**Hand-over after the visit to the regional fire and rescue service**

They want a foldable quadcopter with a thermal camera, for finding people and hot spots and for looking at roofs. They fly their machines themselves, mend them in their own workshop and pay for every spare. Other services ask for the same, so plan on 4,000 a year.

What they need:

- A thermal picture of at least 256 x 192 points and a 4K visible one, together. The view must reach straight down, and stay level while the aircraft leans 30 degrees any way.
- Half an hour of hover on one battery, without accessories. It must also fly with 130 g strapped on top (beacon or loudspeaker).
- Ready to fly, no more than 1.15 kg.
- Folded, with propellers off, it goes into the recess of their vehicle cases: 310 x 150 x 125 mm. Between two spots on a site they fold it with propellers on.
- Folding, battery and propellers: by hand, in gloves, no tools. A propeller must not fit the wrong motor.
- Hard landings: 30 N on any one foot. People also push arms the wrong way, with up to 30 N at the end. The camera must not touch flat ground at landing.
- It stands switched on at 40 °C before take-off. Dry weather only.
- It warns of walls ahead and on both sides, and holds its place low over a floor without satellites.
- Recordings are read through a USB-C cable.
- A broken arm or leg is a spare part, not a new aircraft.

Their budget is about €3,500 a machine. That leaves us some €900 to build it, tools included over three years.

## Design

**What half an hour of hover asks**

I start from a mass of 1.0 kg, so each rotor lifts 2.45 N on average. With propellers of 228 mm the ideal power is 12.3 W a rotor, 49 W in all. With real blades and motors, and about 10 W of electronics, I take 135 W.

Four cells of 3.85 V and 5 Ah hold 77 Wh, and 77/135 gives 34 minutes to empty. Three cells would save 73 g and bring the power to about 120 W, but 58 Wh then last 29 minutes with nothing in reserve. Propellers of 150 mm would fold smaller, but induced power rises as the diameter falls: about 200 W, and 23 minutes.

The motors are frameless outrunner sets, 900 rpm/V, in our own bases and 26 mm bells. Hover takes 7,400 rpm and 0.032 N m, against 0.06 N m rated. At 11,000 rpm thrust grows with the square of speed, to about 5.5 N, and torque to 0.07 N m, below the 0.1 N m peak. The camera makes the aircraft nose-heavy, so the front pair carries about 60 %. With the 130 g accessory each front rotor then lifts 3.3 N of its 5.5 N.

**Four arms in a 310 mm recess**

The motors stand 353 mm apart in front, 282 mm behind and 260 mm lengthwise. Seen from above, front and rear propeller discs pass each other with 31 mm between them. Open, this cannot go into the case.

Folding all arms back at one level would leave the rear motors reaching 155 mm behind their hinges, which lie 190 mm behind the nose: 345 mm, over the 310 allowed. So the front arms sit high and swing 111 degrees back along the flanks. The rear arms sit low and turn 168 degrees under them about a level axis. Folded size is about 276 x 131 x 110 mm.

**Hinges that click and carry a landing**

All four hinges share one pin, one sliding cam and one spring. The pin is 6 mm stainless steel, bored 3.5 mm. The spring (17.8 N/mm, pressed 2.3 mm) puts 41 N on a 45 degree tooth, which is about 0.18 N m before friction. That exceeds the 0.1 N m peak motor reaction on a front arm and the roughly 0.09 N m weight of a hanging rear one. At either stop the tooth is still 6 degrees up its flank, so the arm is held without play at the stop.

A front arm turns on two bronze bushes, with centres 11.5 mm apart. Full thrust gives 5.5 N x 157.5 mm = 0.87 N m, or 76 N a bush. A 30 N landing gives about 390 N. A bulkhead in the frame, and the deck screwed across above it, tie the two front hinges together.

On a rear arm, thrust and landing both press it onto its open stop. There 30 N at 130 mm becomes about 325 N at 12 mm. A web ties that stop into the ring round the hinge, and a pad thickens the frame's corner behind it. A rib backs the folded stop.

**Propellers that come off by hand**

Each propeller has two blades on pins, which swing 90 degrees each way and lie along the arm when it folds. The hub is pressed 1.2 mm down against a spring, turned a quarter under a cross pin, and springs up until the pin lies in its seat. A hub held by screws would need a tool. On clockwise motors the pin stands 0.7 mm off centre, and only their own hub has the slot for it.

**A camera ahead of the belly**

A fixed camera cannot look both down and level, so the head hangs on three driven axes. Under the belly it would sweep a circle of about 45 mm below a body 81 mm high: 126 mm, too tall for the case. It therefore hangs in an open bay under the nose.

Tilt runs from 90 degrees down to 35 up, roll 45 degrees each way and pan 27. The bought motors drive directly, at 0.015 N m rated. Pan's axis leans 30 degrees, so gravity pulls on it: 1.3 N, taken as 10 mm behind the axis, ask for about 0.003 N m at the end of its range. Pan arm, yoke and camera housing are die-cast aluminium. Plastic would creep under the pressed 6 mm shafts and hold in the cameras' 1.5 W. The whole hangs on four silicone dampers.

**Heat on the ground**

Processor and radio give 6.5 W. The heat sink's nine fins have 7,200 mm² of surface; in still air (10 W/m²K) they would run some 90 K above it. A 25 mm fan therefore draws air through the belly, and a hood in the frame's floor sends it only through the fins and out of louvres. The openings are acceptable because the aircraft flies in dry weather.

**Wires through moving joints**

Three 1.3 mm motor wires make a bundle of 2.8 mm, which passes the rear hinge pin's 3.5 mm bore with the lamp's lead beside it. In front the wires pass next to the hinge, with a slack loop in the body. The gimbal's harnesses run through its hollow shafts, so their plugs are only 2.3 x 1.4 mm. Motor leads are soldered to the power board.

**Where the €900 decides**

Carbon tubes would make stiff arms, but need a machined joint at both ends: 32,000 joints a year. Arms, legs and frame are moulded in PA6-GF30 instead, and the shells in PC-ABS with 1.2 mm walls. Arms are open troughs, closed by a welded strip after wiring. One leg fits both front sides. Motor bases and bells are turned. Motor sets, camera modules, bearings, sensors and fan are bought.

**Building and mending**

Each arm is finished with motor, leg or foot, and wires before it joins the frame. Heat sink, main board and belly cover follow, then the gimbal, the battery tray and the deck with the power board. The top shell closes it with four screws. The battery slides in from behind on two latches; the live contacts lie sunk in the pack.

**Against the brief**

- Pictures: met by the bought modules, 256 x 192 and 4K.
- View: met for a level picture, with 35 degrees up and 45 in roll, and for straight down in level flight. Missed for straight down with the nose raised 30 degrees: tilt ends at 90 degrees and needs 120. The yoke's stop slot must be lengthened, or the service asked whether it can do without.
- Half an hour of hover: met by calculation, with 12 % left; to be tested, since the 135 W rest on an assumed efficiency. With the accessory, power rises to about 160 W and time falls to 29 minutes.
- 130 g accessory: met, with 1.65 times the weight in level thrust.
- Mass: met at an estimated 1.0 kg, to be weighed.
- Case recess: met, 276 x 131 x 110 mm.
- Folding with propellers on, and changes by hand: met; gloves to be tested.
- Wrong propeller: the offset pin overlaps the wrong slot's end by 0.4 mm; met only if tolerances on its length and press depth, still to be set, stay within that.
- 30 N on a foot: to be tested. I estimate that a front arm's root reaches the 60 MPa I allow for lasting load at about 29 N, so this landing uses the nylon's short-term strength. The stress in the rear arm's open stop, under its 325 N, is still to be calculated.
- 30 N by hand: to be tested. The rear arm's folded stop stands at an estimated 100 of 120 MPa. Before that, moist nylon at 40 °C and the front arms' stops need their own sums.
- Camera off the ground: met when standing with the camera levelled, by about 8 mm, or 7 after play. To be tested in a hard landing: at 30 N on a foot the frame alone gives an estimated 3 mm, and arms and dampers add to that. Their share must be worked out first; beyond 7 mm in all, the legs must be longer. At 65 degrees down only about 1 mm is left, so the controls must level it before landing.
- 40 °C standing: not shown. The chips' temperature at the fan's real flow has to be worked out, then tested.
- Walls and low hold: three rangefinders and a downward camera are fitted; to be tested.
- USB-C: met, under the tail.
- Arm and leg as spares: met, but an arm needs a soldering iron and an opened body, and a front leg's antenna and lamp must be freed from their adhesive.
- €900: not costed. Moulded arms, cast gimbal parts and shared hinge parts serve it, but parts, assembly and tools over 12,000 machines must be priced before release.

design.py (build123d, millimetres) builds the pieces and their assembly, and ends with product, the parts list, where each made piece names the folder of its shop programs. Its other words: bodies: what moves as one, the first standing still; joins: how the copies of a body hold; joints: a tree, each at 0 in the pose drawn; stops: copies that meet at the end of a range; followers: pushed along until they touch; springs: their two ends; cables: drawn only; order: each copy with the way it comes from, and how far; show: about six seconds of the product at work; yearly: how many are made in a year; spec: the ratings, loads, sizes and flows of such a product; drives: what moves each axis; tools: tool points with their payload; balances: it walks, flies, swims or balances. Part 1 of 4:

FILE: design.py
"""Folding quadcopter with a thermal and a visible camera. The nose points to -y, the left side to +x.
It is drawn in level flight; on the ground it stands 1.6 degrees nose down."""
import functools
import math

from build123d import *


# Mouldings and their thread-forming screws
WALL, DRAFT = 1.2, 1.0
PILOT, CLEAR, BOSS, HEAD_ROOM = 1.6, 2.3, 4.4, 4.4
SCREW_L = 6

# Hull: half outlines from nose to tail, bottom to top
FLOOR_Z, WAIST_Z, SEAM_Z, TAIL_SEAM_Z, CROWN_Z = 26, 61, 79.5, 74.5, 98
FLOOR_X, WAIST_X = 28, 32.3
FLARE = (WAIST_X - FLOOR_X) / (WAIST_Z - FLOOR_Z)
SEAM_BAND, HULL_BLEND = 1.2, 2.5
HULL_FLOOR = [(8, -64), (17, -64), (21, -64), (26, -64), (28, -61), (28, -48), (28, -30), (28, -14), (28, 32), (28, 42), (28, 75), (22, 81)]
HULL_WAIST = [(8, -83), (19, -83), (24, -83), (30, -83), (32.3, -79.5), (32.3, -56), (32.3, -25), (32.3, -14), (32.3, 32), (32.3, 42), (32.3, 65), (25, 85)]
HULL_CHIN = [(8, -118.5, 73.8), (20, -117.5, 73.6), (24.5, -114.5, 72), (33, -106, 68), (35, -88, 65), (33.2, -56, 66), (33, -25, 66), (32.9, -14, 66), (32.9, 32, 66), (32.9, 42, 66), (32.8, 65.5, 66), (25.4, 86, 66)]
HULL_SEAM = [(8, -126.5, 78.5), (21, -125.3, 78.5), (26, -121.5, 76), (37.7, -112.3, 72), (41.3, -100, SEAM_Z), (41.3, -56, SEAM_Z), (41.3, -25, SEAM_Z), (34, -14, SEAM_Z), (34, 32, SEAM_Z), (34, 42, TAIL_SEAM_Z), (33.7, 69, TAIL_SEAM_Z), (26, 88, TAIL_SEAM_Z)]
HULL_EAVE = [(8, -124.8, 92.8), (21.5, -123.2, 91.5), (27, -119.3, 90.8), (37.6, -110.8, 93.5), (40, -103, 93.3), (40, -58, 93.8), (39.8, -46, 93.8), (33, -35, 93), (32.8, 31, 91.8), (32.5, 41, 90.5), (32.5, 69, 89.5), (24.5, 85, 87.5)]
HULL_ROOF = [(8, -122, 95), (20, -120.5, 93.8), (26, -117, 92.8), (36, -109, 95.5), (37.7, -102, 95.7), (37.7, -59, 96), (37.2, -49, 96), (30.3, -38, 95.6), (29.8, 30, 94.3), (29.5, 40, 93.3), (29.5, 67, 92.2), (22.5, 82, 90)]
HULL_CROWN = [(4, -102), (9, -101), (12, -98), (14, -94), (15, -88), (15, -62), (15, -54), (14, -44), (12, 10), (12, 20), (11, 36), (7, 46)]
BAY_FRONT_Y, BAY_REAR_Y, BAY_X = -115, -63.4, 27.8
NOSE_SCREW, NOSE_SCREW_Z = (31.5, -87.5), 76
TAIL_SCREW, TAIL_SCREW_Z = (19, 57.5), 87
BULKHEAD_Y, BULKHEAD_TOP, BULKHEAD_NOTCH = -46, 77.5, (10, 57.5)  # half width and floor of the notch for the cables
TIE_SCREW = (31.7, -21)  # the deck ties the two front hinges together
FLANK_SEAM, FLANK_SEAM_W, FLANK_SEAM_DEPTH = [(35.5, 26.4), (35.5, 30.5), (52.5, 33.5), (57.5, 39)], 0.6, 0.25
EYE_PAD, EYE_PAD_W, EYE_PAD_Z = (35.2, 54), 5.5, 70

# Belly cover
BELLY_Z, BELLY_FRONT_Y, BELLY_REAR_Y = 17, -49.5, 78
BELLY_SCREWS = [(22, -43), (-22, -43), (25.5, 3), (-25.5, 3), (21.5, 47), (-21.5, 47), (0, 72)]
BELLY_SEAT_Z, BELLY_BOSS_Z = 24, 32.5
FAN_AT, FAN_SIZE, FAN_H, FAN_PITCH, FAN_Z = (5, 33), 25, 6, 20, 19.9
# The fan draws through its grille into a hood in the frame's floor, which opens only into the heat sink's fins; the air leaves by the louvres.
HOOD, HOOD_Z = [(-12.5, 14), (12.5, 14), (12.5, 22), (16.8, 27), (16.8, 38), (11.3, 44.8), (-1, 44.8), (-6.8, 39), (-6.8, 28), (-12.5, 18.5)], 31.2
FLOW_AT = (9, 54.5)
PORT_AT, PORT_Z, PORT_TOP = (-11, 73.3), 19.6, 23.8  # a USB-C plug's 12.4 x 6.5 body passes under the tail
PORT_RIB_PITCH, PORT_SHOULDER = 3.8, (3, 1)  # length and height of the step on each rib that takes the plug's push

# Rangefinders in the nose and on both flanks
EYE_PITCH, EYE_D, EYE_RING_D = 11, 6.6, 8.8
BEZEL_W, BEZEL_H, BEZEL_DEPTH = 21.5, 10.4, 5
NOSE_EYE, FLANK_EYE = (0, -124.4, 86), (35.7, 57, 81.8)

# Hinge cartridge, measured along its pin from the flange
HINGE_PIN_D, HINGE_BORE, HINGE_PIN_L, HINGE_HOLE = 6, 3.5, 22, 6.1
CAM_D, CAM_POCKET, CAM_RISE, CAM_FLAT, CAM_T, CAM_TIP = 9, 9.2, 1.2, 0.8, 3.2, 5.7
PRELOAD = 6  # at either stop the cam's tooth still stands this many degrees up its 45 degree flank, and holds the arm with 0.3 N m
LUG_W, LUG_R, KEYWAY_D = 2.5, 5.8, 2.7
FLANGE_T, FLANGE_EAR = 1.5, 7.2
HINGE_SPRING = dict(wire=1.1, outer=8.5, active_coils=2, free_length=8.9, fitted_length=6.6)
HINGE_SEAT, SHIM_T, SHIM_D = 18, 0.5, 10
CLIP_GROOVE_D, CLIP_GROOVE_W = 5, 0.75
HINGE_RUN_D, JOURNAL_D, JOURNAL_L, TOOTH_D = 5.96, 8.8, 6.9, 8.6  # in front, the fixed cam is longer and ground as a journal
UPPER_BUSH, LOWER_BUSH_D, BUSH_PLAY, BUSH_GRIP = (11, 2), 7.6, 0.04, 0.08
LEAD_IN = 0.3

# Front arms: rows are (along the arm, half width, top, lower edge, keel, offset to the side)
FRONT_HINGE, FRONT_SWEEP, FRONT_OFFSET, FRONT_L = (35.3, -33.4), -25, -4, 157.5
FRONT_FOLD, FRONT_GROOVE = 111.4, 28
BROW_Z, BROW_TOP, ROOT_TOP, BARREL_D, ROOT_HALF = 74.3, 78.8, 74, 14, 7.2
LEDGE_TOP = BROW_TOP - HINGE_SEAT - SHIM_T
LEDGE_Z = 55.6
FRONT_ROWS = [(7, 7, 73.9, 62.5, 61, 0), (11, 7, 73.7, 62.2, 60.5, 0), (26, 7.2, 72.6, 61, 54.5, 0), (FRONT_L, 7, 60.7, 52, 46.7, 0)]
FRONT_POD_Z, FRONT_CANT, FRONT_POD_H = 59.8, 4.5, 7.3
KEEL_HALF, POD_BLEND = 2, 10
ARM_WALL, STRIP_T = 1.3, 1.3
LEG_ROWS = [(-10.8, -11.5, 12.6, 10.6, 2.1), (-14.5, -7.6, 12, 7.6, 2.5), (-19, -6.3, 10.1, 6.3, 3), (-49.5, -16.3, -5.3, 4.1, 3), (-50.8, -16.2, -6.3, 3.5, 3), (-51.5, -15.2, -7.8, 2.4, 3)]  # z, inner, outer, half width, fullness
LEG_LEAN, LEG_SEAT = 21, 9
FRONT_LAMP, FRONT_LAMP_LEAN = (12.2, -14.5), 10
LENS_W, LENS_H, LENS_T = 7, 13.5, 2
ANTENNA_AT, ANTENNA_LEAN, ANTENNA_L = (-11.6, 0, -49.6), LEG_LEAN, 26

# Rear arms: rows in the motor's frame
REAR_HINGE, REAR_SKEW = (34, 63.5, 36.8), -21.5
REAR_FOLD = 180 - 2 * PRELOAD
REAR_POD, REAR_CANT_OUT, REAR_CANT_FORWARD = (141, 156.5, 25.2), 7, 3.7
KNOB_D, KNOB_L, KNOB_GAP, KNOB_START = 20.6, 16.5, 0.3, 7.5
KNOB_SCREW, STOP_LUG_H = (-3.5, 9), 4.5
STOP_WEB = [(9, -5), (12.8, 1), (12.8, 5), (9, 5)]  # about the hinge's axis; it ties the open stop into the ring round the hinge
TAIL_PAD, TAIL_PAD_TOP = [(24.1, 72.3), (34, 72.3), (34, 90), (17, 90), (17, 82), (21.8, 79.2), (24.1, 75.5)], 51.5  # it thickens the tail's corner behind that stop
FOLD_STOP_L = 5.5  # the folded arm's stop, along its load
FOLD_RIB_X, FOLD_RIB_Y, FOLD_RIB_TOP = 26, (49.5, 52.5), 40.5  # it backs that stop, and ties it to the floor
REAR_POD_H, REAR_SLOPE, REAR_OFFSET = 13, 6, 3
FOOT_SEAT = 14.8
REST_PAD, REST_PAD_W = [(2.5, -3.4), (4.5, -6.6), (17, -7.3), (19, -5.4)], 3.6  # along the arm from its knob, and height

# Rotor motor, from the pod's top
MOTOR_D, BASE_H, BELL_Z, BELL_TOP = 26, 3.6, 4, 18.8
MOTOR_PCD, MOTOR_SEAT = 19, 3
BASE_SHOULDER, BASE_TUBE_D, BASE_TOP, LEAD_HOLE = 6, 9, 14.6, 4.5
GROMMET_BORE, GROMMET_LIP, GROMMET_LIP_T = 3.4, 5.3, 0.5
BELL_BORE, BELL_FLOOR, BELL_STEP = 24.4, 16.2, 14.5
GROOVE_W, GROOVE_DEPTH = 0.5, 0.4
BELL_GROOVES = [(16.3, GROOVE_DEPTH), (17.6, 2.6)]  # height, depth: the upper one opens into the vents
BELL_VENTS, BELL_VENT_D, BELL_VENT_PCD = 6, 5, 17.4
BEARING_BORE, BEARING_D, BEARING_W, BEARING_LOW = 3, 7, 3, 0  # 683
STATOR_D, STATOR_H, STATOR_HUB, COIL_R, SHOE_R = 20, 8, 11.2, (5.8, 8.9), 9.1
AIR_GAP, MAGNET_H, MAGNET_T, MAGNET_GAP = 0.25, 9, 0.8, 1
SHAFT_LOW, SHAFT_TOP, SHAFT_GROOVE_D, SHAFT_GROOVE_W, SHAFT_SHIM_T = -2.1, 33.6, 2.3, 0.65, 0.3
CROSS_PIN_D, CROSS_PIN_L, CROSS_PIN_Z = 1.2, 8, 31.9
SHAFT_NOSE_D, PROP_PRESS = 2.4, 1.2
KEY_OFFSET = 0.7  # a clockwise motor's cross pin stands off centre, so that each motor takes only its own hand of propeller
HANDS = (-1, 1, 1, -1)  # +1 turns anticlockwise from above; this way round, the motors' cant adds to their reaction, for 0.2 N m of yaw

# Propeller: blade rows are (radius, leading edge y and z, trailing edge y and z, thickness)
HUB_Z, HUB_PLATE, BLADE_T, BLADE_PLAY, CAP_T = 25.2, 2.2, 2.8, 0.1, 1.8
BLADE_Z = HUB_Z + HUB_PLATE + BLADE_PLAY + BLADE_T / 2
CAP_Z = BLADE_Z + BLADE_T / 2 + BLADE_PLAY
HUB_L, HUB_W, PIVOT_R, EYE_R = 27.5, 10, 9.5, 3.8
BLADE_PIN_D, BLADE_PIN_HEAD = 2.5, 4
BLADE_SWING = 90.7
BLADE_NOSE, BLADE_EDGE = 0.15, 0.3  # lands at the parting line
BLADE_WALL, BLADE_TAPER = 0.85, 1  # the thinnest that fills, up to the taper at the trailing edge
STOP_H, RAMP_ANGLE, RAMP_LOW = 1.3, 25, 0.5  # the cap's stops and lead-in ramps
HUB_COLLAR = (6.4, 0.8)
PARKED = (114, -103, 135, -101)  # each rotor's turn that lays its blades along the folded arm
BLADE_ROWS = [(15, 3.8, 0, -3.8, 0, 2.6), (21, 4.8, 0.6, -5.8, -1.1, 2.2), (26.5, 5.5, 0.9, -8.8, -2.6, 1.9), (31, 5.8, 1, -12, -4.2, 1.8),
              (40, 6, 0.9, -10.5, -2.4, 1.7), (55, 5.8, 0.8, -9, -1.6, 1.5), (80, 5.2, 0.7, -7, -0.9, 1.3), (106, 4.6, 0.7, -4.6, -0.3, 1.1), (114, 1, 0.3, -4.4, -0.3, 0.9)]
PROP_SPRING = dict(wire=0.5, outer=4.4, active_coils=4, free_length=9.2, fitted_length=6.4)
PROP_ANGLES = (-111, 100, -135, 101)  # front left, front right, rear left, rear right, from the arm

# Gimbal, from the point where its three axes cross
GIMBAL, PAN_LEAN, CAMERA_TILT = (0, -114, 32), 30, 25
POD_D, POD_IN, POD_OUT, POD_TAIL = 27, 25, 32.5, 7
GM_FLANGE_D, GM_FLANGE_T, GM_ROTOR_D, GM_ROTOR_END, GM_SHAFT_D, GM_SHAFT_END, GM_BORE, GM_PCD = 23, 1.6, 16, 4.8, 6, 9, 3.5, 20
GM_HUB = 5.4
GM_GRIP = 0.022  # s5 in a reamed H7 bore
PAN_RANGE, ROLL_RANGE, TILT_RANGE, OVERRUN = 27, 45, (-35, 90), 3  # pan and tilt meet their stops this far beyond the range
STOP_PIN_D, STOP_PIN_L, STOP_PIN_R, STOP_SLOT_W = 2, 6, 8.3, 2.4
PAN_LUG_W, PAN_LUG_R, PAN_RECESS_R = 3.6, (11.9, 13.2), 11.6
MODULE_SCREW_Y, MODULE_EAR_T = 10.2, 1.2
TILT_MOTOR_X, ROLL_MOTOR_Y, PAN_MOTOR_H = 30, 33, 49
YOKE_BACK, PAN_CUP_H, ROLL_BACK, CAP_D, GIMBAL_CAP_T = 23.4, 33.5, 37.5, 24.6, 1
CAMERA_W, CAMERA_H, CAMERA_SPLIT, CAMERA_FACE, CAMERA_BACK, CAMERA_WALL = 45, 32, 12.5, 20.5, 17, 1.5
CAMERA_SCREW = (18.3, 9.6)
THERMAL_X, THERMAL_D, VISIBLE_X, VISIBLE_D = 8.2, 17.5, -9.3, 15
IDLER_D, IDLER_W, IDLER_SEAT_D, IDLER_NOSE_D = 10, 3, 10.03, 5  # MR106
PLATE_T, PLATE_R, PLATE_HALF, PLATE_EAR = 1.2, 1.5, 23.5, 9
DAMPER_H, DAMPER_HOLE = 6.5, 4.5
FRONT_DAMPER, LUG_TOP, REAR_DAMPER = (19, -111.5), 77.2, (19, 42)
PANEL_Y, PANEL_TOP, PANEL_SCREW = -61.8, 75.5, (0, -54)

# Boards, battery bay and battery
BOARD_T = 1.2
MAIN_BOARD, MAIN_Z, MAIN_SCREWS = (41, -32, 46), 34, [(x, y) for x in (17, -17) for y in (-28, 42)]
SINK_W, SINK_Y, SINK_Z, SINK_T, FIN_H, FIN_T, FIN_PITCH, FINS = 41, (-22, 16), 29.2, 2, 10.5, 1, 3, 9
SINK_SCREWS = [(17.2, -17), (17.2, 5), (-17.2, -6)]
CHIP_AT, RADIO_AT, CHIP_SIZE, CHIP_H = (0, 6), (0, -13), 14, 1.6
GIMBAL_BOARD, GIMBAL_BOARD_AT, GIMBAL_BOARD_SCREWS = (44, 26), (0, -57.5, 61), [(18.5, 9.5), (-18.5, -9.5)]
POWER_BOARD, POWER_Z, POWER_SCREWS = (46, -26, 53), 84.4, [(x, y) for x in (19.5, -19.5) for y in (3, 24)]
BATTERY_PADS, MOTOR_PADS, MOTOR_PAD_PITCH = [(-3.6, -36.7), (3.6, -36.7)], [(20.7, -26), (-20.7, -26), (20.7, 26), (-20.7, 26)], 8
POWER_PLUGS = {"link": (-6.5, 10.6), "satellite": (0, -10), "nose eye": (3.8, 4.6), "left eye": (11.5, 10.6), "right eye": (-12.4, 4.6), "compass": (-4.3, 4.6), "gauge": (11.5, 4.6)}
LAMP_PLUGS = [(x, y) for y in (-3.2, 3.2) for x in (19.7, -19.7)]
MAIN_PLUGS = {"link": (-17.2, 6), "gimbal": (-7, -35.7), "camera": (0, -13.5), "flow": (8, 35.7), "fan": (0, 35.7), "port": (-8, 35.7), "left antenna": (14, -24.5), "right antenna": (-14, -24.5)}
DRIVER_PLUGS = {"main": (10, 9.7), "harness": (-2, 8.6)}
TAB_X, TAB_W, BUTTON_PADS = 15, 6, (14.5, 12.8)
CELL_PADS = [(TAB_X * (1 if k % 2 else -1), y) for k, y in enumerate((-12.6, -9.3, -1.7, 5.9, 11.5))]  # every other cell lies on its back, so that neighbours' tabs share a slot
TRAY_Z, TRAY_T, TRAY_X, TRAY_Y, TRAY_SCREWS, TRAY_WELL = 42.8, 1, 23.8, (-44, 62), [(x, y) for x in (14, -14) for y in (-40, 51)], 2.4
DECK_Z, DECK_FRONT, DECK_SCREWS = 80.2, -70, [(x, y) for x in (27.3, -27.3) for y in (-9, 34)]
DECK_GROMMETS = [(s * x, y) for x, y in ((26.3, -42.6), (28.1, 41)) for s in (1, -1)]
GPS_AT, GPS_PITCH, GPS_PATCH = (0, -52), (36, 26), 25
COMPASS_Y, COMPASS_SIZE = 76, 10  # in the tail, far from the battery's leads and the gimbal's magnets
PACK_X, PACK_Y, PACK_Z, PACK_SPLIT, PACK_WALL = 23.6, (-32, 90), (43.8, 79.8), 63, 1.1
EAR_Y, EAR_Z, EAR_X = 65.4, (53.3, 74.2), 32.3
CELL, CELL_Y, CELLS = (44, 107, 7.6), -22.9, 4
FOAM = (36, 100, 3.4)  # it gives way to the 2.7 mm by which the cells swell in their life
PACK_BOARD, PACK_BOARD_Y, PLUG = (43, 31), -26.5, (18, 7)
LATCH_H, LATCH_X, LATCH_TRAVEL, LATCH_SPRING_Y = 9, 28.9, 1.7, 73.4  # the spring lies under the button's rear end, so that any push draws the hook in first
LATCH_HOOK = (30.4, 62.3)
LATCH_SPRING = dict(wire=0.4, outer=3.8, active_coils=4, free_length=8.8, fitted_length=5.8)

CUT = Mode.SUBTRACT


def tan(degrees):
    return math.tan(math.radians(degrees))


def sin(degrees):
    return math.sin(math.radians(degrees))


def cos(degrees):
    return math.cos(math.radians(degrees))


def outline(points, blend=0.0):
    """A closed outline whose corners are blended over a length (one, or one for each corner)."""
    points = [Vector(p) for p in points]
    blends = blend if isinstance(blend, (list, tuple)) else [blend] * len(points)
    corners = [[p + (q - p).normalized() * min(b, 0.42 * (q - p).length) for q in (points[k - 1], points[(k + 1) % len(points)])]
               for k, (p, b) in enumerate(zip(points, blends))]
    edges = []
    for k, (a, b) in enumerate(corners):
        if blends[k]:
            edges.append(Edge.make_bezier(a, points[k], b))
        edges.append(Edge.make_line(b, corners[(k + 1) % len(points)][0]))
    return Wire(edges)


def inset(points, by):
    """A flat polygon with all its sides moved inward."""
    n = len(points)
    hand = math.copysign(1, sum(points[k - 1][0] * p[1] - p[0] * points[k - 1][1] for k, p in enumerate(points)))
    moved = []
    for k, p in enumerate(points):
        u, v = ((Vector(b) - Vector(a)).normalized() for a, b in ((points[k - 1], p), (p, points[(k + 1) % n])))
        step = (u + v) * (hand * by / (1 + u.dot(v)))
        moved.append((p[0] - step.Y, p[1] + step.X))
    return moved


def stack(levels, blend=0.0):
    """A solid ruled through flat polygons, each with its height."""
    return Solid.make_loft([outline([(*p, z) for p in points], blend) for points, z in levels], ruled=True)


def prism(points, z0, z1, draft=0.0, blend=0.0):
    """A polygon at z0, drawn to z1 and narrowing by the draft."""
    return stack([(points, z0), (inset(points, abs(z1 - z0) * tan(draft)), z1)], blend)


def rect(x0, x1, y0, y1):
    return [(x0, y0), (x1, y0), (x1, y1), (x0, y1)]


def block(x0, x1, y0, y1, z0, z1, draft=0.0, blend=0.0):
    return prism(rect(x0, x1, y0, y1), z0, z1, draft, blend)


def post(d, z0, z1, at=(0, 0), draft=0.0):
    """A round post or hole of diameter d at z0, narrowing toward z1 by the draft."""
    plane, high = Plane((*at, z0), x_dir=(1, 0, 0), z_dir=(0, 0, z1 - z0)), abs(z1 - z0)
    return Solid.make_cone(d / 2, d / 2 - high * tan(draft), high, plane) if draft else Solid.make_cylinder(d / 2, high, plane)


def oval(w, h, z):
    """A slot outline, w along x."""
    a, r = (w - h) / 2, h / 2
    return Wire([Edge.make_line((-a, -r, z), (a, -r, z)), Edge.make_three_point_arc((a, -r, z), (a + r, 0, z), (a, r, z)),
                 Edge.make_line((a, r, z), (-a, r, z)), Edge.make_three_point_arc((-a, r, z), (-a - r, 0, z), (-a, -r, z))])


def slot(w, h, z0, z1, draft=0.0):
    less = 2 * abs(z1 - z0) * tan(draft)
    return Solid.make_loft([oval(w, h, z0), oval(w - less, h - less, z1)], ruled=True)


def arc_oval(r, start, end, w, z):
    """A slot outline of width w along an arc."""
    at = lambda angle, out=0.0, on=0.0: point(Rot(0, 0, angle), r + out * w / 2, on * w / 2, z)
    middle = (start + end) / 2
    return Wire([Edge.make_three_point_arc(*points) for a, b, s in ((start, end, 1), (end, start, -1))
                 for points in ((at(a, s), at(middle, s), at(b, s)), (at(b, s), at(b, 0, s), at(b, -s)))])


def lead_in(d, z):
    """The chamfer at the mouth of a bore that runs from z toward +z."""
    return post(d + 2 * LEAD_IN, z, z + 2 * LEAD_IN, draft=45)


def turned(profile):
    """A profile of (radius, z) revolved about z."""
    return Solid.revolve(Face(outline([(r, 0, z) for r, z in profile])), 360, Axis.Z)


def whole(half):
    """A half outline and its mirror image in x."""
    return [*half, *((-p[0], *p[1:]) for p in reversed(half))]


def both(*shapes):
    return [s for shape in shapes for s in (shape, shape.mirror(Plane.YZ))]


def sides(point):
    return [point, (-point[0], *point[1:])]


def frame(origin, x_dir, z_dir):
    return Location(Plane(origin, x_dir=x_dir, z_dir=z_dir))


def other(place):
    """The same place on the right side, for a piece that is mirrored, or symmetric, about its own XZ plane."""
    p = Plane(place)
    return frame(*((-v.X, v.Y, v.Z) for v in (p.origin, p.x_dir, p.z_dir)))


def paired(*places):
    return [p for place in places for p in (place, other(place))]


def point(place, x=0.0, y=0.0, z=0.0):
    return (place * Pos(x, y, z)).position


def way(place, x=0.0, y=0.0, z=1.0):
    return point(place, x, y, z) - place.position


# Places
CAM_LIFT = CAM_D / 2 * sin(PRELOAD)
CAM_Z = CAM_TIP - CAM_RISE + CAM_LIFT
POCKET_FLOOR = CAM_Z + CAM_T + HINGE_SPRING["fitted_length"]
FRONT_DROP = JOURNAL_L - CAM_TIP
ALONG_X = frame((0, 0, 0), (0, 1, 0), (1, 0, 0))  # a sketch in (y, z), drawn along x
ALONG_Y = frame((0, 0, 0), (1, 0, 0), (0, -1, 0))  # a sketch in (x, z), drawn toward the nose
FLIP = Rot(180, 0, 0)
FRONT_ARM = Pos(*FRONT_HINGE) * Rot(0, 0, FRONT_SWEEP)
FRONT_POD = Pos(FRONT_L, FRONT_OFFSET, FRONT_POD_Z) * Rot(0, -FRONT_CANT, 0)
FRONT_MOTOR = FRONT_ARM * FRONT_POD
FRONT_CARTRIDGE = frame((*FRONT_HINGE, BROW_TOP), (0, 1, 0), (0, 0, -1))
REAR_AXIS = frame(REAR_HINGE, (-sin(REAR_SKEW), cos(REAR_SKEW), 0), (cos(REAR_SKEW), sin(REAR_SKEW), 0))
REAR_CARTRIDGE = REAR_AXIS * Pos(0, 0, KNOB_GAP) * FLIP
REAR_UP = Vector(tan(REAR_CANT_OUT), -tan(REAR_CANT_FORWARD), 1).normalized()
REAR_REACH = Vector(REAR_POD) - point(REAR_AXIS, z=KNOB_START)
REAR_MOTOR = frame(REAR_POD, REAR_REACH - REAR_UP * REAR_REACH.dot(REAR_UP), REAR_UP)
KNOB = REAR_MOTOR.inverse() * REAR_AXIS
REAR_L = -point(KNOB, z=KNOB_START).X
REAR_ROWS = [(-REAR_L, 7.2, 13.3, 0.3, -4, -0.9), (25 - REAR_L, 7.8, 10.7, -1.8, -7, REAR_OFFSET), (0, 7.5, -1, -11.8, -15.3, REAR_OFFSET)]
FOOT_FACE = Pos(0, 0, -REAR_POD_H) * Rot(0, REAR_SLOPE, 0)
MOTORS = paired(FRONT_MOTOR, REAR_MOTOR)
ROTORS = [m * Rot(0, 0, a) for m, a in zip(MOTORS, PROP_ANGLES)]
MOTOR_SCREWS = [(MOTOR_PCD / 2 * cos(a), MOTOR_PCD / 2 * sin(a)) for a in (45, -45, 135, -135)]
FOOT_SCREWS = [(0, MOTOR_PCD / 2), (0, -MOTOR_PCD / 2)]
LEG_LAMP = Pos(FRONT_LAMP[0], 0, FRONT_LAMP[1]) * Rot(0, 90 + FRONT_LAMP_LEAN, 0)
FOOT_LAMP = Pos(MOTOR_D / 2 + 0.1, 0, -14.5) * Rot(0, 90, 0)
NOSE_BEZEL = frame(NOSE_EYE, (1, 0, 0), (0, 1, 0))
FLANK_BEZEL = frame(FLANK_EYE, (0, 1, 0), (-1, 0, 0))
FLANK = frame((FLOOR_X, 0, FLOOR_Z), (0, 1, 0), (1, 0, -FLARE))  # on the side wall: x to the tail, y upward
COVER_SCREW = (-41, 21)
YOKE = Pos(*GIMBAL)
CAMERA = YOKE * Rot(CAMERA_TILT, 0, 0) * ALONG_Y  # z is the line of sight
PAN = Rot(-PAN_LEAN, 0, 0)
TILT_MOTOR = frame((TILT_MOTOR_X, 0, 0), (0, 0, 1), (-1, 0, 0))
ROLL_MOTOR = frame((0, ROLL_MOTOR_Y, 0), (1, 0, 0), (0, -1, 0))
PAN_MOTOR = PAN * Pos(0, 0, PAN_MOTOR_H) * FLIP * Rot(0, 0, 90)
PLATE = YOKE * PAN * Pos(0, 0, PAN_MOTOR_H)


# Hull
@functools.cache
def hull(wall=0.0):
    """The body's skin from floor to crown, or the room that lies a wall inside it."""
    halves = [[(*p, FLOOR_Z) for p in HULL_FLOOR], [(*p, WAIST_Z) for p in HULL_WAIST], HULL_CHIN,
              [(x, y, z - SEAM_BAND) for x, y, z in HULL_SEAM], [(x, y, z + SEAM_BAND) for x, y, z in HULL_SEAM],
              HULL_EAVE, HULL_ROOF, [(*p, CROWN_Z) for p in HULL_CROWN]]
    rings = [[Vector(p) for p in whole(half)] for half in halves]
    last, n = len(rings) - 1, len(rings[0])

    def inward(i, k):
        p, step = rings[i][k], Vector()
        normals = [((rings[i][(k + s) % n] - p) * s).cross((rings[i + t][k] - p) * t).normalized() for s in (1, -1) for t in (1, -1) if 0 <= i + t <= last]
        cap = {0: -1, last: 1}.get(i)
        for _ in range(24):
            step -= sum((v * (wall + step.dot(v)) for v in normals), Vector()) / len(normals)
            step = Vector(step.X, step.Y, -cap * wall) if cap else step
        return p + step

    return Solid.make_loft([outline([inward(i, k) for k in range(n)], HULL_BLEND) for i in range(last + 1)], ruled=True)


def above_seam(lift=0.0, rim=WALL - 0.22):
    """All that lies above the seam between frame and top shell; in the nose, only a rim."""
    line = [(y, z + lift) for _, y, z in (HULL_SEAM[k] for k in (1, 2, 3, 4, 8, 9))]
    chin = prism(inset(whole([p[:2] for p in HULL_SEAM[:5]]), rim), WAIST_Z + 9, SEAM_Z - 1.2, 0.6, HULL_BLEND)  # stays with the frame
    return ALONG_X * prism([(-200, line[0][1]), *line, (200, line[-1][1]), (200, 200), (-200, 200)], -150, 150) - chin


def bay_opening():
    def plan(x):
        return whole([(x - 6, BAY_FRONT_Y), (x, BAY_FRONT_Y + 6), (x, BAY_REAR_Y)])
    return stack([(plan(BAY_X - 2.6), FLOOR_Z - 1), (plan(BAY_X), WAIST_Z), (inset(plan(BAY_X), -0.3), SEAM_Z + 5)], 1.5)


def arm_slot():
    """The slot for the left front arm: its front jamb stops the open arm, its rear edge the folded one."""
    jamb = point(FRONT_ARM, y=FRONT_OFFSET - ROOT_HALF - 0.02)
    front = [(x, jamb.Y + (x - jamb.X) * tan(FRONT_SWEEP)) for x in (27, 46)]
    return prism([*front, (46, -12.6), (32.4, -13), (32.4, -25.6), (27, -25.8)], LEDGE_TOP, BROW_Z)


def keyed_pocket(z0, z1):
    """The pocket in which a hinge's sliding cam runs, with its keyways along x."""
    return post(CAM_POCKET, z1, z0, draft=-0.5) + slot(2 * LUG_R + 0.15, KEYWAY_D - 0.05, z1, z0, -0.5)


def front_hinge_holes():
    return [post(JOURNAL_D, BROW_Z - 1, SEAM_Z + 3, FRONT_HINGE, -0.3), post(HINGE_RUN_D, LEDGE_Z + 0.9, BROW_Z, FRONT_HINGE, -0.3),
            *(post(PILOT, BROW_Z - 0.5, SEAM_Z + 3, (FRONT_HINGE[0], FRONT_HINGE[1] + s * FLANGE_EAR), -0.3) for s in (1, -1))]


def rear_hinge_holes():
    """Diameter, depth and place of the holes that are drilled for a rear hinge: two keyways, the pin's bore and the cam's pocket."""
    seat = REAR_CARTRIDGE * Rot(0, 0, -PRELOAD)
    return [*((KEYWAY_D, CAM_TIP + CAM_T + 0.6, seat * Pos(*p)) for p in sides((LUG_R - LUG_W / 2, 0))), (HINGE_HOLE, HINGE_SEAT + 0.5, seat), (CAM_POCKET, POCKET_FLOOR - 0.2, seat)]


def sideways(face, z0, z1):
    """An outline in the rear hinge's frame at z0, drawn back to z1 along the mould's slide, and growing by the draft."""
    deep = z0 - z1
    return stack([(face, z0), ([(x - deep * tan(-REAR_SKEW), y) for x, y in inset(face, -deep * tan(0.6))], z1)])


HUB_PLAN = Pos(*REAR_HINGE[:2]) * Rot(0, 0, REAR_SKEW)


def rear_hinge_coring():
    """What the flank's slide forms: the recess in which the flange's screw heads run, a moat round the pocket, and a pin in it."""
    drift = lambda z: (z + 1.9) * tan(-REAR_SKEW)
    rings = lambda *rows: REAR_AXIS * Solid.make_loft([Pos(x + drift(z), 0, z) * Wire.make_circle(r) for x, z, r in rows], ruled=True)
    r = FLANGE_EAR + 2.1
    rib = REAR_AXIS * block(4, 12, -1.9, 1.9, -1.95, -13, -0.6)  # it carries the rear keyway
    moat = rings((0.1, 0.2, r + 0.04), (0.1, -12, r - 0.1)) + REAR_AXIS * post(2 * r - 0.1, -1.2, 0.2) - rings((0.5, -1.9, 6.9), (0.5, -13, 7.05)) - rib - hull()
    gap = REAR_AXIS * stack([(rect(drift(z) - 2.6 + less, drift(z) + 3.6 - less, 8, 10.85 - less), z) for z, less in ((0.2, 0), (-9, 0.1))]) - hull()
    return [moat, gap, rings((0.3, -1, 3.9), (0.3, -8, 3.8)) & REAR_AXIS * post(CAM_POCKET - 0.3, 0, -7.5)]


def drilled(d, depth):
    return turned([(0, -1), (d / 2, -1), (d / 2, depth), (0, depth + 0.3 * d)])


def frame_underside_holes():
    """What the lower half of the frame's mould forms inside the hull."""
    hub_relief = HUB_PLAN * prism([(-16.4, -5.9), (-6.4, -5.9), (-11, 5.9), (-16.4, 5.9)], FLOOR_Z - 1, 31, 2, 1)
    return [*both(post(HEAD_ROOM, NOSE_SCREW_Z - 2, WAIST_Z - 2, NOSE_SCREW, -0.6), hub_relief),
            *(post(PILOT + 0.1, FLOOR_Z - 1, BELLY_BOSS_Z - 1, p, 0.5) for p in BELLY_SCREWS)]


def battery_mouth():
    ears = prism(whole([(20, 68.9), (40, 59.9), (40, 100)]), EAR_Z[0] - 0.3, SEAM_Z + 3, -0.6)
    return [ears, block(-TRAY_X, TRAY_X, TRAY_Y[1], 100, PACK_Z[0] - 0.2, SEAM_Z + 2, -0.6)]


def boss(at, z0, z1, d=BOSS):
    """A screw boss that stands from z0 to z1 and has the diameter d at its free end."""
    return post(d, z1, z0, at, -0.6)


def pilot(at, z, down=-1, depth=5.5):
    return post(PILOT + 0.1, z - down * 0.1, z + down * depth, at, 0.5)


def bulkhead():
    """It carries the front arms' moment from one flank to the other"""
    half, floor = BULKHEAD_NOTCH
    notch = ALONG_Y * prism(whole([(half, floor), (half + 4, BULKHEAD_TOP + 1)]), -BULKHEAD_Y - 2, -BULKHEAD_Y + 2, blend=[4, 0, 0, 4])
    return block(-32, 32, BULKHEAD_Y - 0.6, BULKHEAD_Y + 0.6, BULKHEAD_TOP, FLOOR_Z, -0.52) - notch


def eye_pad():
    """The boss under the left flank's rangefinder."""
    (x, y), w = EYE_PAD, EYE_PAD_W / 2
    return stack([(rect(32.8, x - less, y - w + less, y + w - less), z) for less, z in ((1.2, EYE_PAD_Z), (0.05, EYE_PAD_Z + 1.5), (0, TAIL_SEAM_Z + 1))], [0, 1.2, 1.2, 0])


def flank_seam():
    """The line round the left rear hinge's panel."""
    w = FLANK_SEAM_W
    return FLANK * prism([*FLANK_SEAM, *((x - w, y + w) for x, y in reversed(FLANK_SEAM))], -FLANK_SEAM_DEPTH, 0.3, -10)


def frame_moulding():
    inside, root = hull(WALL / 2), FLOOR_Z + WALL / 2
    hinge_pad = block(29.7, 45, -47, -11, BROW_TOP, 40, -0.6)
    hub_half, hub_top, radius = 7.2, 5.7, KNOB_D / 2 + 0.1
    hub_root = REAR_HINGE[2] + hub_top
    hub = HUB_PLAN * stack([(rect(KNOB_GAP - HINGE_SEAT + end, -1, -half, half), z) for end, half, z in ((-0.06, hub_half + 0.15, root), (0.09, hub_half, hub_root - 2), (0.12, hub_half - 1.8, hub_root))])
    hub_slot = HUB_PLAN * stack([(rect(1 - POCKET_FLOOR, -6.2, -half, half), z) for half, z in ((2.4, 32.9), (3.4, 33.9), (3.5, 44))]) & hull(WALL + 0.05)
    panel_ribs = [block(25.4, 34, y, y + 1.1, 46, FLOOR_Z, -0.55) for y in (PANEL_Y - 1.45, PANEL_Y + WALL + 0.35)]
    wall_ribs = [block(26.6, 36, y, y + 0.9, 68, FLOOR_Z, -0.55) for y in (-2.5, 20)]
    latch_rib = block(LATCH_X + 0.3, 36, 62.8, 66, TAIL_SEAM_Z, 40, -0.5)
    cover_rib = block(28.2, 36, COVER_SCREW[0] - 2, COVER_SCREW[0] + 2, 49.5, FLOOR_Z, -0.55)  # it lengthens the side cover's thread
    tail_pad = prism(TAIL_PAD, TAIL_PAD_TOP, FLOOR_Z, -0.55)
    fold_rib = block(FOLD_RIB_X, 36, *FOLD_RIB_Y, FOLD_RIB_TOP, FLOOR_Z, -0.55)
    lug_root = block(FRONT_DAMPER[0] - 4.5, FRONT_DAMPER[0] + 4.5, -120.5, -112, LUG_TOP - 0.1, 66, -DRAFT)
    nose_boss = boss(NOSE_SCREW, WAIST_Z - 2, NOSE_SCREW_Z, HEAD_ROOM + 2)
    wedge = Solid.make_loft([Pos(0.35 + z * tan(-REAR_SKEW), 0, z) * Wire.make_circle(r) for z, r in ((0, radius + 0.2), (-14, radius + 0.35))], ruled=True)
    web = sideways(rect(-4.8, 5.4, radius - 2, 12), -0.05, -9)
    wing = stack([(rect(-27, 14.4, 10.7, 14.9), -18), (rect(-27, 13.8, 10.9, 14.7), 3.2), (rect(-27, 2, 10.95, 14.6), 7.8)], 0.6)
    open_stop = sideways(rect(radius + 0.4, 14.2, STOP_LUG_H, 12), 3.1, -15)
    stop_web = sideways(STOP_WEB, -0.05, -15)
    folded_stop = sideways([tuple(point(Rot(0, 0, 180 - REAR_FOLD), *p))[:2] for p in rect(-13.2, -radius - 0.3, 0, FOLD_STOP_L)], 3.1, -3)
    brow = stack([([(31, -58), (35, -53), (41, -44), (41, -27), (33.5, -17), (31, -17)], BROW_Z - 0.1), ([(31, -60), (39, -57), (42.3, -44), (42.3, -26), (34, -15.5), (31, -15.5)], BROW_TOP - 0.7)], 1.5)
    ledge = stack([([(30.5, -45), (38, -39.5), (39.6, -33.5), (38, -27), (30.5, -22.5)], LEDGE_Z + 0.7), ([(30.5, -45), (38.8, -40), (40.6, -33.5), (38.8, -26.5), (30.5, -22)], LEDGE_TOP + 0.1)], 1.5)
    wing_blend = stack([([(30.3, 37.5), (31.4, 39), (33.8, 47), (33.8, 60), (30.3, 61.5)], 51.3), ([(30.9, 44), (31.2, 45), (31.5, 48), (31.5, 58), (30.9, 59)], 56.2)])
    outside = [*(REAR_AXIS * s for s in (wedge, web, wing, open_stop, stop_web, folded_stop)), wing_blend, eye_pad(), brow, ledge, Pos(*FRONT_HINGE) * Pos(-3, 0) * slot(14.2, 8.2, LEDGE_Z + 1, LEDGE_Z), FLANK * post(BOSS - 0.2, 1.8, -0.5, COVER_SCREW, -8)]
    with BuildPart() as part:
        add(hull())
        add(hull(WALL), mode=CUT)
        add(both(*(s - hull(0.75 * WALL) for s in outside)))
        add(both(*(s & inside for s in (hinge_pad, hub, *panel_ribs, *wall_ribs, tail_pad, fold_rib, latch_rib, cover_rib, nose_boss, lug_root))))
        add([bulkhead() & inside, prism(inset(HOOD, -WALL), root, HOOD_Z + WALL, DRAFT)])
        add([boss(p, BROW_TOP - 0.1, DECK_Z, BOSS - 0.5) for p in sides(TIE_SCREW)])
        add([bay_opening(), above_seam(rim=2.4)], mode=CUT)
        add(both(Pos(*FRONT_DAMPER) * Pos(0, -2) * Rot(0, 0, 90) * slot(13, 8.6, LUG_TOP - WALL, LUG_TOP)))
        add([boss(p, root, BELLY_BOSS_Z) for p in BELLY_SCREWS])
        add([boss(p, root, MAIN_Z) for p in MAIN_SCREWS] + [boss(p, root, TRAY_Z - TRAY_WELL, BOSS - 0.2) for p in TRAY_SCREWS])
        add([boss(p, FLOOR_Z, SINK_Z) for p in SINK_SCREWS] + [boss(p, FLOOR_Z, FLOOR_Z - 2) for p in SINK_SCREWS] + [boss(PANEL_SCREW, root, FLOOR_Z - 1.2, 7)])
        add(block(PORT_AT[0] - 4.3, PORT_AT[0] + 4.3, PORT_AT[1] + 3, PORT_AT[1] + 4.2, root, PORT_TOP, DRAFT))  # it holds the port down and closes its notch
        add([*battery_mouth(), *both(arm_slot())], mode=CUT)
        add(both(*front_hinge_holes(), *rear_hinge_coring(), hub_slot), mode=CUT)
        add(frame_underside_holes(), mode=CUT)
        add([block(-14.5, 14.5, -24, SINK_Y[1] + 0.2, FLOOR_Z - 1, MAIN_Z, -DRAFT, [3, 3, 0, 0]), prism(HOOD, FLOOR_Z - 1, HOOD_Z, DRAFT), block(-9, 9, 47.5, 66, FLOOR_Z - 1, FLOOR_Z + 2, blend=3)], mode=CUT)  # air and cable ways
        add(both(flank_seam(), pilot(TIE_SCREW, DECK_Z, depth=5.3)), mode=CUT)
        add(both(post(CLEAR, NOSE_SCREW_Z - 3, NOSE_SCREW_Z + 1, NOSE_SCREW), post(DAMPER_HOLE, LUG_TOP - WALL - 0.5, LUG_TOP + 1, FRONT_DAMPER)), mode=CUT)
        add([pilot(p, MAIN_Z) for p in MAIN_SCREWS] + [pilot(p, TRAY_Z - TRAY_WELL) for p in TRAY_SCREWS] + [pilot(p, SINK_Z, depth=4.6) for p in SINK_SCREWS], mode=CUT)
        add(post(CLEAR, FLOOR_Z - 2, FLOOR_Z + 2, PANEL_SCREW), mode=CUT)
    return part.part


def make_frame():
    with BuildPart() as part:
        add(frame_moulding())
        add(both(*(place * drilled(d, depth) for d, depth, place in rear_hinge_holes()), FLANK * post(PILOT, -3, 2, COVER_SCREW)), mode=CUT)
    return part.part


def eye_window():
    return slot(BEZEL_W + 0.06, BEZEL_H + 0.06, BEZEL_DEPTH - 0.1, -3, -0.6)


def tail_counterbores():
    return both(post(HEAD_ROOM, TAIL_SCREW_Z + 1.5, CROWN_Z + 1, TAIL_SCREW, -DRAFT))


def battery_notch():
    return block(-TRAY_X, TRAY_X, 70, 100, DECK_Z, TAIL_SEAM_Z - 1, -DRAFT)


def make_top_shell():
    inside = hull(WALL / 2)
    stop_y, stop_x = NOSE_EYE[1] + BEZEL_DEPTH, FLANK_EYE[0] - BEZEL_DEPTH
    eye_ribs = [block(BEZEL_W / 2 + 0.8, BEZEL_W / 2 + 1.9, -128, stop_y, 81.5, CROWN_Z, -0.55),
                *(block(stop_x, 36, y - 0.55, y + 0.55, 77.5, CROWN_Z, -0.55) for y in (FLANK_EYE[1] - BEZEL_W / 2 - 1.3, FLANK_EYE[1] + BEZEL_W / 2 + 1.3))]
    tabs = [block(x - 2, x + 0.6, y, y + 1, SEAM_Z + 0.2, CROWN_Z, -0.55) for x, y in ((39.9, -72), (32.5, 12))]  # they centre the shell in the frame's rim
    tips = [block(x - 2, x - 0.1, y, y + 1, SEAM_Z + 0.3, SEAM_Z - 0.6) for x, y in ((39.9, -72), (32.5, 12))]
    bosses = [boss(NOSE_SCREW, CROWN_Z, NOSE_SCREW_Z, BOSS - 0.3), boss(TAIL_SCREW, CROWN_Z, TAIL_SCREW_Z, HEAD_ROOM + 2.2)]
    with BuildPart() as part:
        add(hull())
        add(hull(WALL), mode=CUT)
        add(above_seam(), mode=Mode.INTERSECT)
        add(both(*(s & inside for s in (*eye_ribs, *tabs, *bosses)), *tips))
        add([NOSE_BEZEL * eye_window(), *both(FLANK_BEZEL * eye_window())], mode=CUT)
        add(battery_notch(), mode=CUT)
        add([*tail_counterbores(), *both(post(CLEAR, TAIL_SCREW_Z - 1, TAIL_SCREW_Z + 2, TAIL_SCREW), pilot(NOSE_SCREW, NOSE_SCREW_Z, 1))], mode=CUT)
    return part.part


def belly(wall=0.0):
    """The belly cover's skin, or the room inside it."""
    top = whole([(FLOOR_X, BELLY_FRONT_Y), (FLOOR_X, 62), (22.5, BELLY_REAR_Y)])
    bottom = whole([(26, BELLY_FRONT_Y + 3), (26, 61), (21, BELLY_REAR_Y - 1.5)])
    return stack([(inset(bottom, wall), BELLY_Z + wall), (inset(top, wall), FLOOR_Z + (0.01 if wall else 0))], 1.5)


def belly_counterbores():
    return [post(HEAD_ROOM, BELLY_SEAT_Z, BELLY_Z - 1, p, -DRAFT) for p in BELLY_SCREWS]


FAN_PEGS = [(FAN_AT[0] + s * FAN_PITCH / 2, FAN_AT[1] - s * FAN_PITCH / 2) for s in (1, -1)]

def make_belly_cover():
    low, high = BELLY_Z - 1, BELLY_Z + WALL + 0.1
    grille = [(-3.2, 24, 43.5), (-0.4, 24, 44.5), (2.4, 23, 45), (5.2, 23, 45.1), (8, 28, 45), (10.8, 29, 44.5), (13.6, 30.5, 43.5)]
    x, y, floor = (FINS - 1) * FIN_PITCH / 2 + FIN_T / 2 + 0.4, FAN_AT[1] - FAN_SIZE / 2 - 0.3, BELLY_Z + WALL / 2
    baffles = [rect(x, x + 1, 9, y), [(-x, 9), (-x, 18.6), (-7.8, 27.1), (-8.7, 27.6), (-x - 1, 18.9), (-x - 1, 9)]]  # from the fan to the outer fins
    collar = rect(*(c + s * FAN_SIZE / 2 for c in FAN_AT for s in (-1, 1)))
    heel = PORT_AT[1] - 5
    port_ribs = [(heel - 1, PORT_AT[1] + 2, PORT_Z), (heel - PORT_SHOULDER[0], heel, PORT_Z + PORT_SHOULDER[1])]
    with BuildPart() as part:
        add(belly())
        add(belly(WALL), mode=CUT)
        add([prism(plan, FLOOR_Z - 0.1, floor, -0.6) for plan in baffles])
        add(prism(inset(collar, -0.7), FAN_Z, floor, -DRAFT, 2) - prism(inset(collar, 0.9), FAN_Z, floor, DRAFT, 2.5))  # it seals the fan to its grille
        add([boss(p, BELLY_Z + WALL / 2, FLOOR_Z, HEAD_ROOM + 2) & belly(WALL / 2) for p in BELLY_SCREWS])
        add([boss(p, BELLY_Z + WALL / 2, FAN_Z, 3.6) for p in FAN_PEGS] + [post(2.1, FAN_Z, FAN_Z + 3.5, p, DRAFT) for p in FAN_PEGS])
        add([block(PORT_AT[0] + x - 0.6, PORT_AT[0] + x + 0.6, *rib, floor, -0.5) for x in (-PORT_RIB_PITCH, 0, PORT_RIB_PITCH) for rib in port_ribs])
        add([*belly_counterbores(), *(post(CLEAR, BELLY_SEAT_Z - 1, FLOOR_Z + 1, p) for p in BELLY_SCREWS)], mode=CUT)
        add([block(x - 0.6, x + 0.6, y0, y1, low, FAN_Z + 0.1) for x, y0, y1 in grille], mode=CUT)
        add(both(*(block(10.5, 15.5, y, y + 1.2, low, high) for y in (-24 + 2.6 * k for k in range(12)))), mode=CUT)
        add(Pos(0, 6.5) * slot(19, 2.2, low, high), mode=CUT)
        add([post(d, low, high, p) for d, p in ((3.6, (0, -15.5)), (2, (0, -3.5)), (4, (9, 57.5)), (3, (7.2, 51.3)), (3, (11.3, 50.8)))], mode=CUT)
        add(both(post(2.4, low, high, (22, -8)), post(2.4, low, high, (22, 22))), mode=CUT)
        add(block(PORT_AT[0] - 4.6, PORT_AT[0] + 4.6, PORT_AT[1] + 2.2, BELLY_REAR_Y + 1, PORT_Z + 0.8, FLOOR_Z + 1, -DRAFT), mode=CUT)  # USB-C
    return part.part


def cover_pocket():
    return prism([(-46, 18), (-37.3, 18.3), (-33, 27.2), (-43.5, 27.4), (-46, 24.5)], -0.1, 1.8, 3, 1)


def make_side_cover():
    """The faceted cover under the left front hinge, drawn on the side wall."""
    rim = [(-64, 12.5), (-35, 17.3), (-24, 29.4), (-45, 29.4), (-64, 18.5)]
    face = [(-62.5, 13.6, 1), (-36.5, 18.6, 2.6), (-33.5, 28.4, 5.6), (-43, 28.4, 4.6), (-62.5, 17.8, 1)]
    slope = Plane(face[0], x_dir=Vector(face[2]) - Vector(face[0]), z_dir=(Vector(face[1]) - Vector(face[0])).cross(Vector(face[2]) - Vector(face[0])))
    face = [(x, y, slope.origin.Z - ((x - slope.origin.X) * slope.z_dir.X + (y - slope.origin.Y) * slope.z_dir.Y) / slope.z_dir.Z) for x, y, _ in face]
    with BuildPart() as part:
        add(Solid.make_loft([outline([(*p, 0) for p in rim], 1.5), outline(face, 1.2)], ruled=True))
        add(cover_pocket(), mode=CUT)
        add([post(CLEAR, 0, 8, COVER_SCREW), post(HEAD_ROOM, 2.7, 8, COVER_SCREW, -DRAFT)], mode=CUT)
    return part.part


def make_side_cover_right():
    return mirror(make_side_cover(), Plane.XZ)


def make_bezel():
    """The oval face of a rangefinder; z runs inward."""
    with BuildPart() as part:
        add(slot(BEZEL_W, BEZEL_H, BEZEL_DEPTH, 0, 0.6))
        add(slot(BEZEL_W - 2.3, BEZEL_H - 2.3, BEZEL_DEPTH, WALL, DRAFT), mode=CUT)
        with Locations(*sides((EYE_PITCH / 2, 0))):
            add(turned([(0, -0.1), (EYE_RING_D / 2, -0.1), (EYE_RING_D / 2 - 0.05, 0.25), (EYE_D / 2 + 0.5, 0.25), (EYE_D / 2 + 0.1, 0.6), (EYE_D / 2 + 0.1, WALL + 0.1), (0, WALL + 0.1)]), mode=CUT)
    return part.part


def make_rangefinder():
    with BuildPart() as part:
        add(block(-12.5, 12.5, -4.2, 4.2, BEZEL_DEPTH, BEZEL_DEPTH + 1))
        add(block(-7, 7, -3.5, 3.5, BEZEL_DEPTH + 1, BEZEL_DEPTH + 2.4))
        with Locations(*sides((EYE_PITCH / 2, 0))):
            add(turned([(0, 0), (1.3, 0.2), (2.5, 0.8), (2.6, 0.3), (EYE_D / 2, 0.3), (EYE_D / 2, BEZEL_DEPTH), (0, BEZEL_DEPTH)]))
    return part.part


# Arms
def swept(section, rows):
    return Solid.make_loft([Pos(0, aside) * section(*row) for *row, aside in rows], ruled=True)


def beam(rows, wall=0.0, past=0.0):
    """An arm's channel up to the seam with its strip, or the room inside it."""
    def section(x, half, top, edge, keel):
        seam = top - STRIP_T + past
        low = half - wall - (top - STRIP_T - edge) * tan(DRAFT)
        side = [(KEEL_HALF - wall / 4, keel + 1.1 * wall), (low, edge + wall / 2), (half - wall + past * tan(DRAFT), seam)]
        return outline([(x, y, z) for y, z in whole(side)], [1.5, 1.2, 0, 0, 1.2, 1.5])
    return swept(section, rows)


def strip(rows):
    """The strip that closes an arm's channel."""
    def section(x, half, top, *_):
        return outline([(x, y, z) for y, z in whole([(half, top - STRIP_T), (half - 0.1, top - 0.7), (half - 1.4, top)])], [0, 0.4, 0.8, 0.8, 0.4, 0])
    return swept(section, rows)


def row_at(rows, x):
    a, b = next(((a, b) for a, b in zip(rows, rows[1:]) if x <= b[0]), rows[-2:])
    return tuple(p + (q - p) * (x - a[0]) / (b[0] - a[0]) for p, q in zip(a, b))


def tongue(rows, x0, x1):
    """The shallow tongue that locates a strip in its channel."""
    def section(x, half, top, *_):
        w = half - ARM_WALL - 0.12
        return outline([(x, -w, top - STRIP_T - 0.5), (x, w, top - STRIP_T - 0.5), (x, w, top - 0.8), (x, -w, top - 0.8)])
    return swept(section, [row_at(rows, x0), row_at(rows, x1)])


def fairing(rows, motor_x, top):
    """The strip's raised end, over the motor's leads."""
    def section(x, rise):
        _, half, level, *_, aside = row_at(rows, x)
        return outline([(x, y + aside, z) for y, z in whole([(half - 0.3, level - 1), (half - 1.6, level - 0.2 + rise * (top - level))])], [0, 0.3, 0.3, 0])
    return Solid.make_loft([section(motor_x - s, rise) for s, rise in ((22, 0), (18, 0.3), (14, 1), (9, 1))], ruled=True)


def pod_blend(rows, aside, levels):
    """The hollow blends between an arm's sides and its pod; levels are (height, the pod's centre and radius there, the arm's half width)."""
    def section(z, x, r, half):
        pod, arcs = Vector(x, 0, z), []
        for s in (1, -1):
            y = aside + s * (half + POD_BLEND)
            centre = Vector(x - math.sqrt((r + POD_BLEND) ** 2 - y ** 2), y, z)
            a, b = Vector(0, -s, 0), (pod - centre).normalized()
            arcs.append([centre + v.normalized() * POD_BLEND for v in (a, a + b, b)])
        return Wire([Edge.make_three_point_arc(*arcs[0]), Edge.make_line(arcs[0][2], arcs[1][2]), Edge.make_three_point_arc(*arcs[1][::-1]), Edge.make_line(arcs[1][0], arcs[0][0])])
    return Solid.make_loft([section(*level) for level in levels], ruled=True) & beam([(x, half + POD_BLEND, top - 0.1, edge + 2, keel + 1, y) for x, half, top, edge, keel, y in rows[-2:]])


def motor_room():
    return post(MOTOR_D + 0.6, 0, 10, draft=-DRAFT)


FRONT_BEAM = Pos(0, FRONT_OFFSET)
FRONT_CAM_TURN = 90 + FRONT_GROOVE + PRELOAD - FRONT_SWEEP
ROOT_Z = LEDGE_TOP + SHIM_T


def front_room(wall=ARM_WALL):
    rows = [row_at(FRONT_ROWS, 8.4), *FRONT_ROWS[1:-1], row_at(FRONT_ROWS, FRONT_L - 8)]
    floor = FRONT_POD * Pos(0, 0, wall - FRONT_POD_H)
    channel = FRONT_BEAM * beam(rows, wall, 3) - floor * block(-13.5 - 1.2 * wall, 20, -20, 20, -20, -0.05) - block(0, 7.15 + wall, -20, 20, ROOT_TOP + 3, LEDGE_Z, -0.6)
    return [channel, FRONT_POD * post(MOTOR_D - 2 * wall, 0.1, wall - FRONT_POD_H, draft=FRONT_CANT + DRAFT)]


def cable_tunnel(start=-8):
    """It is closed all round, since its roof takes the stop's load to the barrel"""
    return ALONG_X * block(FRONT_OFFSET - 5.6, FRONT_OFFSET - 2.1, 64.5, 70.3, 10, start, -0.6)


def front_root_holes():
    return [Rot(0, 0, FRONT_CAM_TURN) * keyed_pocket(ROOT_TOP + 1, BROW_TOP - FRONT_DROP - POCKET_FLOOR), post(UPPER_BUSH[0], ROOT_TOP - UPPER_BUSH[1], ROOT_TOP + 1),
            post(LOWER_BUSH_D, ROOT_Z - 1, ROOT_TOP), cable_tunnel()]


def front_pod_holes():
    """They stand upright, as the mould opens, and are wide enough for the canted screws."""
    upright = lambda d, p, z, draft: Pos(point(FRONT_POD, *p, z)) * post(d, 6, -6, draft=draft)
    under = lambda z: FRONT_POD * block(-20, 20, -20, 20, z, -FRONT_POD_H - 3)
    return [*(upright(2.6, p, -MOTOR_SEAT / 2, 0) for p in MOTOR_SCREWS[:2]), *(upright(2.7, p, -FRONT_POD_H / 2, -0.5) for p in MOTOR_SCREWS[2:]),
            *(upright(4.1, p, -MOTOR_SEAT - 0.8, -0.6) & under(-MOTOR_SEAT) for p in MOTOR_SCREWS[:2])]


def make_front_arm():
    lean = FRONT_CANT + DRAFT
    pod = FRONT_POD * post(MOTOR_D, 0, -FRONT_POD_H, draft=lean)
    blend = pod_blend(FRONT_ROWS, 0, [(FRONT_POD_Z + z, FRONT_L + x, r, half) for z, x, r, half in ((-9, 0.7, 12, 6.6), (-1.6, 0.1, 12.8, 6.9), (2, 0.1, 12.7, 6.8))])
    bosses = [FRONT_POD * (post(d, 0, 0.5 - FRONT_POD_H, p, -lean) & post(MOTOR_D - 1, 1, -FRONT_POD_H, draft=lean)) for p, d in zip(MOTOR_SCREWS, (6, 6, BOSS + 0.3, BOSS + 0.3))]
    with BuildPart() as part:
        add([FRONT_BEAM * beam(FRONT_ROWS), FRONT_BEAM * blend])
        add([FRONT_POD * motor_room(), FRONT_POD * block(-13.5, 20, -20, 20, -FRONT_POD_H, -20, -lean)], mode=CUT)
        add([pod, post(BARREL_D, ROOT_TOP, ROOT_Z, draft=0.6), block(-1, 8, FRONT_OFFSET - ROOT_HALF, FRONT_OFFSET + ROOT_HALF, ROOT_TOP, ROOT_Z, 0.6)])
        add(front_room(), mode=CUT)
        add(bosses)
        add([*front_root_holes(), *front_pod_holes(), FRONT_POD * post(8, -FRONT_POD_H - 1, -4, (2.5, 0))], mode=CUT)
    return part.part


def make_front_arm_right():
    return mirror(make_front_arm(), Plane.XZ)


def make_front_strip():
    with BuildPart() as part:
        add(strip([row_at(FRONT_ROWS, 8.2), *FRONT_ROWS[1:-1], row_at(FRONT_ROWS, FRONT_L - 9.5)]))
        add([tongue(FRONT_ROWS, 27, FRONT_L - 16), fairing(FRONT_ROWS, FRONT_L, FRONT_POD_Z + BASE_H)])
        add(FRONT_BEAM.inverse() * FRONT_POD * post(MOTOR_D + 0.7, -5, 10), mode=CUT)
    return part.part


def round_section(z, x0, x1, half, fullness):
    """An outline between an ellipse (fullness 2) and a rectangle."""
    bend = lambda v: math.copysign(abs(v) ** (2 / fullness), v) if abs(v) > 1e-9 else 0
    return Wire([Edge.make_spline([((x0 + x1) / 2 + (x1 - x0) / 2 * bend(cos(a)), half * bend(sin(a)), z) for a in (0, 20, 45, 70, 90, 110, 135, 160, 180, 200, 225, 250, 270, 290, 315, 340)],
                                  periodic=True, parameters=list(range(17)))])


def leg_room():
    """The leg is cored along its own lean; the antenna lies in it."""
    def cored(x0, x1, half, floor, n):
        shift = (floor + 6) * tan(LEG_LEAN)
        return Solid.make_loft([round_section(-6, x0, x1, half, n), round_section(floor, x0 + shift + 0.15, x1 + shift - 0.15, half - 0.15, n)], ruled=True)

    shin = Solid.make_loft([round_section(z, x0, x1, half, n) for z, x0, x1, half, n in ((-6, -0.7, 10.8, 5, 3), (-48.5, -14.9, -7.4, 2.7, 3))], ruled=True)
    return [shin, cored(-10.6, 3, 3.6, -9.8, 4), cored(-5.4, 4, 3.3, -12.6, 4), cored(-1.8, 9, 8.6, -10.4, 2.5)]


def antenna_slot():
    return Pos(*ANTENNA_AT) * Rot(0, ANTENNA_LEAN, 0) * block(-0.5, 0.5, -2.2, 2.2, 0, 2.5)


def leg_screw_notches():
    """The screw heads' seats are open to the side, so that the mould leaves them"""
    x, y = MOTOR_SCREWS[2]
    notch = Pos(x, y + 3) * Rot(0, 0, 90) * slot(HEAD_ROOM + 6, HEAD_ROOM, -LEG_SEAT, -18)
    return [notch, notch.mirror(Plane.XZ)]


LAMP_LEAD = Pos(LEG_LAMP.position) * Rot(0, 90 + LEG_LEAN, 0) * Pos(0.7, 0) * slot(10, 4, 2.5, -7.5, 0.6)
